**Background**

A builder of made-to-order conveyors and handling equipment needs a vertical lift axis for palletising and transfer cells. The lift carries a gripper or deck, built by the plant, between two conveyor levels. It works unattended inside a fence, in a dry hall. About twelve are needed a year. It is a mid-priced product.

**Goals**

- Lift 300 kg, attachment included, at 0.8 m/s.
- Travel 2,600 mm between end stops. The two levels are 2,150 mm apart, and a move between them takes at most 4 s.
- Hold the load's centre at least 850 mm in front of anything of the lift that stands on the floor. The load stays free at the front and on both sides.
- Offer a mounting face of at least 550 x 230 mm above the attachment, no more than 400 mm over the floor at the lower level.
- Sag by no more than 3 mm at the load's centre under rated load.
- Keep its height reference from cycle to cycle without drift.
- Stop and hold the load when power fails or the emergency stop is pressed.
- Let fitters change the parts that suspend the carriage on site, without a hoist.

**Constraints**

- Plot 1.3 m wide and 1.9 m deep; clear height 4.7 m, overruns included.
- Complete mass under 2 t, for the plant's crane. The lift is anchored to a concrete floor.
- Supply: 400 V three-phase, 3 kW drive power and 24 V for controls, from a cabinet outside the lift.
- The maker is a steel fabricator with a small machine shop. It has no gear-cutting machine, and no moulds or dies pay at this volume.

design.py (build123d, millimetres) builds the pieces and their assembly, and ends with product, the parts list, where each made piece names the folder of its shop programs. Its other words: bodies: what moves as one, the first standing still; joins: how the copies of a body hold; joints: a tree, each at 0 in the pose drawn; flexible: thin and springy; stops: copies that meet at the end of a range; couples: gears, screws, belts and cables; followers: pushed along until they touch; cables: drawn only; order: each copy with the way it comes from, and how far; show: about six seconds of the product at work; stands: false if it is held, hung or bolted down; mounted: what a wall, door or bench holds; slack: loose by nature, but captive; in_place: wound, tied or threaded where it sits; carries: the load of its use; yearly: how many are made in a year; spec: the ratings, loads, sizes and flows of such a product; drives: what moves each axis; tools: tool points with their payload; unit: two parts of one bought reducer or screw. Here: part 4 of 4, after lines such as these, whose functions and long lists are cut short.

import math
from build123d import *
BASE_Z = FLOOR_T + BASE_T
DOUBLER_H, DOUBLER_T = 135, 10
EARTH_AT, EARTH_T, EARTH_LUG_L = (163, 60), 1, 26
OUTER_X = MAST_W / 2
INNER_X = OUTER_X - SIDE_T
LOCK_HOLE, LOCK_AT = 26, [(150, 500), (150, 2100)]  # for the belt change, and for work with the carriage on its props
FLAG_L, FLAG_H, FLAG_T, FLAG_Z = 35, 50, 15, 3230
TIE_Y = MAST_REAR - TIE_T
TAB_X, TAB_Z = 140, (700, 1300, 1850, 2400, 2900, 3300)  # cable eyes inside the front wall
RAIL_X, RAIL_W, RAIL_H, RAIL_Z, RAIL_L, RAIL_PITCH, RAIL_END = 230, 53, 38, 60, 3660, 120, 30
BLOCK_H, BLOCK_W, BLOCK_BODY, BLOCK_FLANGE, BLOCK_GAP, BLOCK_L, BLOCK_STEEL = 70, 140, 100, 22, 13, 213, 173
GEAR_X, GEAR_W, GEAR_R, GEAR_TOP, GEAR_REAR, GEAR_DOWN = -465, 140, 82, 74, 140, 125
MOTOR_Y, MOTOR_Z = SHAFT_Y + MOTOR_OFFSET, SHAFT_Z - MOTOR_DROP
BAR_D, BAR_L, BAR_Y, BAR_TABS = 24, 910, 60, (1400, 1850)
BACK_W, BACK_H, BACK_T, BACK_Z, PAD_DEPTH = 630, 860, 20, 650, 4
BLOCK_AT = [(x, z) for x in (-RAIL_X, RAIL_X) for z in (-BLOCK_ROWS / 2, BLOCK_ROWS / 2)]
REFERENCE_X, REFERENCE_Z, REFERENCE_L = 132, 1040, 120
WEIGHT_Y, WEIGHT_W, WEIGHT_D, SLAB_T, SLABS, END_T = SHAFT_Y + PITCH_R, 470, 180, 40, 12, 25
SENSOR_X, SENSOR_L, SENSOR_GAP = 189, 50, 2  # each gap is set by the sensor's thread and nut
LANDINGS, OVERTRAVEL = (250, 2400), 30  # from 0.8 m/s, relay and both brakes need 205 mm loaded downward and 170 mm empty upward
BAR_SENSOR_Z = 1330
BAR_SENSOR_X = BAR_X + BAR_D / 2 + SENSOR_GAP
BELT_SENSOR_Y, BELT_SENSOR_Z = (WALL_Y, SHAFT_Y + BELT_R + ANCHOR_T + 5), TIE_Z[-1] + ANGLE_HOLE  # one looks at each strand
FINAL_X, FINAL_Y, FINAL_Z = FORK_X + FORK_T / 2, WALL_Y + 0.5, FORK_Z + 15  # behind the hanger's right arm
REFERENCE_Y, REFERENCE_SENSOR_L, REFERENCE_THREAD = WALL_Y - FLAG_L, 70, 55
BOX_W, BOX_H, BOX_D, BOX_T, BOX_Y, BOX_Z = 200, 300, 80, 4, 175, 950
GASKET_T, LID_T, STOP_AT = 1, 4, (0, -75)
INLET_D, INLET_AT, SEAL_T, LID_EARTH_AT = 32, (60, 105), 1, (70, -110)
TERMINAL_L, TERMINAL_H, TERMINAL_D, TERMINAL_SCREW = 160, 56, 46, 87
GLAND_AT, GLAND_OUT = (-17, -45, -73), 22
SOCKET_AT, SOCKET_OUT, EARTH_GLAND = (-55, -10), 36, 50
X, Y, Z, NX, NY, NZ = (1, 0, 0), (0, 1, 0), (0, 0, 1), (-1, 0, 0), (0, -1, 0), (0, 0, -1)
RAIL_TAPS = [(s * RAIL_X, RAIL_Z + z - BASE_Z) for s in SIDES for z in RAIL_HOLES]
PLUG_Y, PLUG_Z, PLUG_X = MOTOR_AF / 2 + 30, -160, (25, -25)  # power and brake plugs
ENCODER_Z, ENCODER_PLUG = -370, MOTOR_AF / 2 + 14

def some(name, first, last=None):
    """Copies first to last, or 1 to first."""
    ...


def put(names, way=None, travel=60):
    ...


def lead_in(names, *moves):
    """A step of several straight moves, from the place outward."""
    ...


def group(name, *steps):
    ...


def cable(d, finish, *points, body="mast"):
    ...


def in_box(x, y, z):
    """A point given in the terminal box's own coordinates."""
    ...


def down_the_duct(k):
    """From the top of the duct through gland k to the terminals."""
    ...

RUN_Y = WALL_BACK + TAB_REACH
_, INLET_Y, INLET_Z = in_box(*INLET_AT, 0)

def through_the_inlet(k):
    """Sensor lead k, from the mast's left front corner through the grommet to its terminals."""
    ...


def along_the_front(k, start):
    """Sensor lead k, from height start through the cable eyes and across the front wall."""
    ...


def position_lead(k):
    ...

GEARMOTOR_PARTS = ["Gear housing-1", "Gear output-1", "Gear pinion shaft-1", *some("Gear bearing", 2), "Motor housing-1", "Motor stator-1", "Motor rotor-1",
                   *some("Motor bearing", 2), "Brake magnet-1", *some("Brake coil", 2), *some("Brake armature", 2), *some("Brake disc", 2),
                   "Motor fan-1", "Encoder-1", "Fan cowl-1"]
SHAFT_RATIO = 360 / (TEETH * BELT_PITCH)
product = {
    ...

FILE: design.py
    # Supply, all from the plant's cabinet:
    #   400 V three-phase, 6.4 A rated and 10 A peak, from the inverter behind a 16 A breaker: power socket, terminals, motor cable 4G1.5, motor.
    #   24 V 2.5 A, fused 4 A, through a contactor for each brake, which the inverter's brake output and the safety relay can both drop:
    #   power socket, terminals, brake cable 4 x 1 with a pair for each coil. The inverter guards the motor against overload by its current.
    #   24 V 0.3 A, fused 2 A, from the control supply: signal socket, terminals, encoder cable 4 x 2 x 0.25 (SSI to the inverter), and one
    #   lead 3 x 0.34 to each of the nine sensors, all on the mast. Landings, reference and parked bar are controller inputs; both overtravel
    #   sensors and both slack-belt sensors go to the safety relay, and the hanger's sensor to the relay of the mains contactor.
    #   The stop button's two break contacts reach the safety relay by the signal socket: it takes the torque off and drops the brakes.
    #   The carriage has no electrics; the two chain brackets are blanks, which are drilled for an attachment's cable chain.
    #   The earth terminal has a 6 mm2 lead to the mast and one of 2.5 mm2 to the lid. Sensor leads are tied to their eyes or clipped on.
    "cables": [
        cable(10, "orange plastic", ((GEAR_X + PLUG_X[0], MOTOR_Y + PLUG_Y, MOTOR_Z + PLUG_Z), NZ), *down_the_duct(0)),  # motor
        cable(8, "black rubber", ((GEAR_X + PLUG_X[1], MOTOR_Y + PLUG_Y, MOTOR_Z + PLUG_Z), NZ), *down_the_duct(1)),  # brake
        cable(8, "green plastic", ((GEAR_X, MOTOR_Y + ENCODER_PLUG, MOTOR_Z + ENCODER_Z), Y),
              ((GEAR_X + 60, MOTOR_Y + ENCODER_PLUG + 62, MOTOR_Z + ENCODER_Z - 40), (1, 0, -1)), *down_the_duct(2)),  # encoder
        *[position_lead(k) for k in range(4)],
        cable(4, "yellow plastic", ((FINAL_X, FINAL_Y + SENSOR_L, FINAL_Z), Y), ((FINAL_X + 10, FINAL_Y + SENSOR_L + 20, FINAL_Z - 24), (0.3, 0, -1)),
              *along_the_front(4, FINAL_Z - 140)),  # final limit
        cable(4, "yellow plastic", ((0, BELT_SENSOR_Y[0] + SENSOR_L, BELT_SENSOR_Z), Y), ((14, BELT_SENSOR_Y[0] + SENSOR_L + 20, BELT_SENSOR_Z - 24), (0.5, 0, -1)),
              *along_the_front(6, BELT_SENSOR_Z - 230)),  # slack front strand
        cable(4, "yellow plastic", ((0, BELT_SENSOR_Y[1] + SENSOR_L, BELT_SENSOR_Z), Y), ((18, TIE_Y - 4, BELT_SENSOR_Z), X),
              ((50, TIE_Y - 4, BELT_SENSOR_Z - 40), NZ), ((TAB_X - 30, TIE_Y - 22, BELT_SENSOR_Z - 90), X), ((TAB_X, WEIGHT_Y, BELT_SENSOR_Z - 100), NY),
              ((TAB_X, RUN_Y + 50, BELT_SENSOR_Z - 100), NY), *along_the_front(7, BELT_SENSOR_Z - 160)),  # slack rear strand
        cable(4, "yellow plastic", ((-REFERENCE_X, REFERENCE_Y + REFERENCE_SENSOR_L, FLAG_Z), Y), ((20 - REFERENCE_X, RUN_Y + 16, FLAG_Z), X),
              ((TAB_X - 50, RUN_Y, FLAG_Z), X), *along_the_front(8, FLAG_Z - 50)),  # reference
        cable(4, "yellow plastic", ((BAR_SENSOR_X + SENSOR_L, BAR_Y, BAR_SENSOR_Z), X), ((BAR_SENSOR_X + SENSOR_L + 20, BAR_Y, BAR_SENSOR_Z - 22), NZ),
              ((30 - INNER_X, BAR_Y, INLET_Z + 35), NZ), *through_the_inlet(5)),  # locking bar parked
        *[cable(d, finish, (in_box(x, -TERMINAL_H / 2, SOCKET_OUT), NZ), (in_box(x, 10 - BOX_H / 2, SOCKET_OUT), NZ))
          for x, d, finish in zip(SOCKET_AT, (10, 8), ("orange plastic", "grey plastic"))],  # terminals to the sockets
        cable(4, "red plastic", (in_box(STOP_AT[0] + 10, STOP_AT[1], BOX_D - 26), NY), (in_box(STOP_AT[0] + 34, -TERMINAL_H / 2, SOCKET_OUT), Z)),  # stop button
        cable(6, "green plastic", (in_box(EARTH_GLAND, -TERMINAL_H / 2, GLAND_OUT), NZ), (in_box(EARTH_GLAND, -BOX_H / 2 - 40, GLAND_OUT), NZ),
              ((-OUTER_X - 8, LOCK_AT[0][0] - 50, LOCK_AT[0][1]), NZ), ((-OUTER_X - DOUBLER_T - 6, EARTH_AT[0], BASE_Z + DOUBLER_H + 30), NZ),
              ((-OUTER_X - DOUBLER_T - 5, EARTH_AT[0], BASE_Z + EARTH_AT[1] + EARTH_LUG_L), NZ)),  # earth
        cable(4, "green plastic", (in_box(LID_EARTH_AT[0], -TERMINAL_H / 2, SOCKET_OUT), NZ), (in_box(*LID_EARTH_AT, BOX_D + GASKET_T - 8), NX)),  # the lid's earth
    ],
    "order": [
        put("Floor plate-1"),
        group("mast",
              put("Front wall-1"), put([*some("Rail strip", 2), "Reference flag-1"], NY), put(some("Datum bar", 2), NY), put(some("Eye tab", 3, 8), Y),
              put("Left wall-1", NX), put("Right wall-1", X), put("Weight guide-1", Y, 200), put("Weight guide-2", Y, 200),
              group("head tie", put("Rear tie-5"), put(["Sling lug-1", "Sensor angle-1"], NY)), put("@head tie", Y, 200), put(some("Rear tie", 4), Y),
              # This column is stress-relieved and straightened, and both rail seats are ground on it from end to end while its ends are open.
              put("Base plate-1", NZ), put("Top plate-1", Z), put("Top rib-1", Z), put("Hanger nose-1", NY), put("Top strap-1", Z), put(some("Top ledge", 2), NY),
              put("Kick plate-1", Y), put("Prop rack-1", Y), put(some("Prop peg", 2), Z),
              put(some("Doubler", 2), NY, 500), put(some("Gusset", 2), NX, 150), put(some("Gusset", 3, 4), X, 150),
              put([*some("Eye tab", 2), *some("Bar sleeve", 2)], NX, 150), put("Chain bracket-1", X, 150)),
        put("@mast", Z), put(some("Dowel", 3, 6), Y, 200), put("Rod bush-1", NZ),
        put(some("Nut M24", 6), Z, 150), put(some("Levelling screw", 6), Z, 150),
        lead_in("Weight buffer-1", (0, 0, 300), (0, 500, 0)), put("Hatch-1", NY, 200), put(some("Cover screw", 5, 14), NY, 200),

        put([*some("Sensor", 5), "Belt sensor-1", "Reference sensor-1"], NY, 250), lead_in("Belt sensor-2", (0, -45, 0), (0, 0, -90), (0, 350, 0)),
        *[lead_in(f"Sensor nut-{k}", (0, 45, 0), (0, 0, rise), (0, 400, 0)) for k, rise in enumerate((40, 40, -40, 40, -40, 40, 40), 1)],
        put("Reference nut-1", Y, 400), *[lead_in(name, (120, 0, 0), (0, 400, 0)) for name in ("Sensor-6", "Sensor nut-8")],

        put(some("Guide rail", 2), NY, 200), put(some("Rail screw", len(RAIL_TAPS)), NY, 200), put(some("Rail cap", len(RAIL_TAPS)), NY, 200),
        *[lead_in([f"Guide block-{k}", f"Guide block-{k + 2}"], (0, 0, RAIL_Z + RAIL_L + BLOCK_L / 2 + 5 - BACK_Z - z), (0, -200, 0))
          for k, (_, z) in enumerate(BLOCK_AT[:2], 1)],

        group("keeper", put("Keeper bar-1"), put(some("Keeper cheek", 2), NZ), put("Keeper bar-2", Z)),
        put("@keeper", Y, 520), put(some("Keeper stud", 2), Z), put(some("Washer M12", 2), Z), put(some("Lock nut M12", 2, 3), Z), put("Screw M10-3", Z),
        *[lead_in(names, (0, 0, -60), (0, -200, 0)) for names in (some("Washer M10", 5, 6), some("Screw M10", 2))],

        group("sheave", put("Rope sheave-1"), *[put([f"Sheave bearing inner-{k}", f"Sheave bearing outer-{k}"], NX) for k in (2, 1)], put("Bore circlip-1", NX)),
        group("pulley", put("Pulley-1"), put("Pulley flange-1", NX), put(some("Screw M6", 9, 12), NX), put("Pulley flange-2", X), put(some("Screw M6", 13, 16), X),
              put("Pulley hub-1", X), put("@sheave", X, 150), put("Shaft circlip-1", X, 100)),
        *[group(name, put(f"Bearing plate-{k}"), put(some("Torque lug", 2 * k - 1, 2 * k), out), put([f"Flange bearing-{k}", f"Flange bearing ring-{k}"], inward),
                put(some("Bearing bolt", 2 * k - 1, 2 * k), out, 80), put(some("Lock nut M16", 2 * k - 1, 2 * k), inward))
          for k, name, out, inward in ((1, "left bearing", NX, X), (2, "right bearing", X, NX))],
        put("@right bearing", X, 300), put(some("Plate washer", 5, 8), X, 300), put(some("Plate screw", 5, 8), X, 300),
        # One arm holds the pulley's hub against the right bearing while the other feeds the shaft. The bush is tightened through the open left wall.
        lead_in("@pulley", (0, 0, -25), (0, 500, 0)), put("Head shaft-1", NX, 850), put("Locking bush-1", NX, 600),
        put("@left bearing", NX, 350), put(some("Plate washer", 4), NX, 300), put(some("Plate screw", 4), NX, 300), put(some("Set screw", 2), Y, 350),
        put(some("Draw stud", 4), Z, 100), put(some("Washer M10", 4), Z), put(some("Lock nut M10", 4), Z),
        *[group(name, put(f"Roller axle-{k}"), put([f"Roller bearing inner-{2 * k}", f"Roller bearing outer-{2 * k}"], X), put(f"Keeper roller-{k}", NX, 180),
                put([f"Roller bearing inner-{2 * k - 1}", f"Roller bearing outer-{2 * k - 1}"], NX),
                put(f"Support washer-{2 * k - 1}", NX), put(f"Support washer-{2 * k}", X))
          for k, name in ((1, "front roller"), (2, "rear roller"))],
        put("@front roller", NY, 200), put("@rear roller", Y, 300), put(some("Bolt M10", 7, 8), NX), put(some("Bolt M10", 9, 10), X),

        put("Key-1", Z, 250),
        group("drive", put("Torque arm-1"), put("Torque sleeve-1", NZ), put(GEARMOTOR_PARTS, NX, 100), put(some("Bolt M10", 6), X)),
        put("@drive", NX, 250), put("End washer-3", NX), put("End screw-3", NX),
        # The drive still swings on its shaft, so the buffers go in slack; turning the bolt into the nut then squeezes them.
        put(some("Torque buffer", 2), NZ, 500), put("Thrust washer-1", NZ, 500), put("Lock nut M12-1", NZ, 500), put("Torque bolt-1", NY, 350),

        {"put": ["Sling-1", *some("Thimble", 2)], "in_place": "threaded"},
        *[lead_in(name, (aside, 0, 0), (0, 0, -70), (0, 300, 0)) for name, aside in (("Sling bolt-1", -70), ("Washer M20-1", 40), ("Lock nut M20-1", 40))],

        group("counterweight",
              put("Weight end plate-2"), put("Weight lug-1", Z), put("Anchor pin-2", NY, 200),
              *[put(f"Weight slab-{k}", NZ) for k in range(SLABS, 0, -1)], put("Weight end plate-1", NZ), put(some("Tie rod", 2), Z, 700),
              put(some("Washer M20", 2, 3), NZ), put(some("Lock nut M20", 2, 3), NZ), put(some("Washer M20", 4, 5), Z, 120), put(some("Lock nut M20", 4, 5), Z, 120),
              put("Belt anchor-2", NY, 150), put("End washer-2", NY, 150), put("End screw-2", NY, 150)),
        put("@counterweight", Y, 400),
        *[lead_in(f"Weight shoe-{k}", (0, 0, rise), (-s * 40, 0, 0), (0, 350, 0)) for k, s, rise in ((1, -1, -180), (2, 1, -180), (3, -1, 50), (4, 1, 50))],
        *[lead_in(names, (0, 0, rise), (0, 300, 0))
          for names, rise in ((some("Washer M8", 4), -180), (some("Shoe screw", 4), -180), (some("Washer M8", 5, 8), 60), (some("Shoe screw", 5, 8), 60))],

        group("carriage",
              put("Back plate-1"), put(["Anchor pin-1", "Overtravel flag-1"], Y), put(["Back rib-1", "Short rib-1"], NY, 120),
              put(some("Arm", 2), NY), put(some("Upright", 2), Z, 750),
              put(some("Top tube", 2), Z, 200), put(["Rear cross tube-1", "Round cross tube-1"], NZ, 200), put(some("Leg", 2), NY), put("Front bar-1", NY),
              put(some("Leg cap", 2), NY, 150), put(some("Diagonal", 2), (0, -1, 1), 300), put(some("Rear leg", 2), NZ, 200), put(some("Tool flange", 2), NZ),
              put(some("Upper post", 2), Z), put(some("Post cap", 2), Z), put(some("Lower post", 2), NZ, 200), put(some("Post cap", 3, 4), NZ), put("Chain plate-1", X, 100),
              put(some("Upper buffer", 2), Z), put(some("Lower buffer", 2), NZ),
              put(some("Dowel", 2), NZ, 100), put("Tool plate-1", NZ, 100), put(some("Washer M16", 8), Z), put(some("Screw M16", 8), Z),
              put("Belt anchor-1", Y), put("End washer-1", Y), put("End screw-1", Y), put("Shackle-1", Y), put("Shackle pin-1", NX),
              put("Reference pin-1", NY, 100), put("Pin nut-1", NY, 100)),
        # The left blocks are screwed fast against their steps, and the right ones after the carriage has been run along the rails.
        put("@carriage", NY, 300),
        lead_in(some("Block screw", 16), (0, -60, 0), (0, 0, 1150), (0, -1300, 0)),

        lead_in("Clamp plate-1", (0, 0, 700), (0, -200, 0)), {"put": ["Belt-1"], "in_place": "threaded"}, put(some("Screw M10", 4, 9), NY, 200),
        lead_in("Clamp plate-2", (0, -12, 0), (160, 0, 0), (0, 350, 0)), put(some("Screw M10", 10, 15), Y, 300),
        group("hanger", put("Hanger web-1"), put(some("Hanger arm", 2), Z, 100), put(some("Hanger pad", 2), NZ)),
        put("@hanger", NY, 250), put("Hanger rod-1", Z, 520), put("Nut M16-1", NZ), put("Lock nut M16-5", Z, 130),
        put(some("Lifting eye", 2), Z, 200), lead_in("Nut M24-7", (0, 0, -40), (0, -200, 0)), lead_in("Nut M24-8", (0, 0, -40), (0, 200, 0)),

        group("terminal box", put("Terminal box-1"), put("Terminal strip-1", NX, 100), put(some("Box screw", 2), NX, 100), put(some("Cable gland", 3), Z),
              put(["Cable gland-4", "Power socket-1", "Signal socket-1"], NZ)),
        put("@terminal box", NX, 300), put(some("Bonded seal", 4), NX, 300), put(some("Wall screw", 4), NX, 300), put("Grommet-1", NX, 300),
        put("Lid gasket-1", NX, 250), put("Box lid-1", NX, 250), put(["Stop button-1", *some("Box screw", 3, 6)], NX, 250),
        *[put(f"Earth {name}-1", NX, 200) for name in ("lock washer", "lug", "screw")], *[put(f"Earth {name}-2", X, 45) for name in ("lock washer", "screw")],
        put("Cable duct-1", NX, 300), put(some("Cover screw", 4), NX, 300), put("Duct grommet-1", Z, 40),
        group("locking bar", put("Locking bar-1"), put("Bar collar-1", Z, 100)),
        lead_in("@locking bar", (0, 0, BAR_L), (-300, 0, 0)), put("Bar clip-1", Y, 80),
        *[group(name.lower(), put(f"{name}-1"), put(some("Cover handle", 2 * k - 1, 2 * k), Y), put(some("Screw M6", 4 * k - 3, 4 * k), NY))
          for k, name in ((1, "Lower cover"), (2, "Upper cover"))],
        put("@lower cover", Y, 200), put("@upper cover", Y, 200), put(some("Cover screw", 15, 38), Y, 200),
        put(some("Prop", 2), Z, 150),
    ],
    "show": [{"move": {"lift": lift, "sheave": lift * SHAFT_RATIO}, "seconds": seconds}
             for lift, seconds in ((LANDINGS[1], 3.8), (LANDINGS[1], 0.4), (LANDINGS[0], 3.5))],
    "stands": False,
    "mounted": ["Base plate-1"],
    "spec": {"grams": 1301500, "size": [None, None, 4100], "volts": 400, "watts": 3000,
             "loads": [{"on": "Tool plate-1", "newtons": 2950, "way": NZ}]},
}
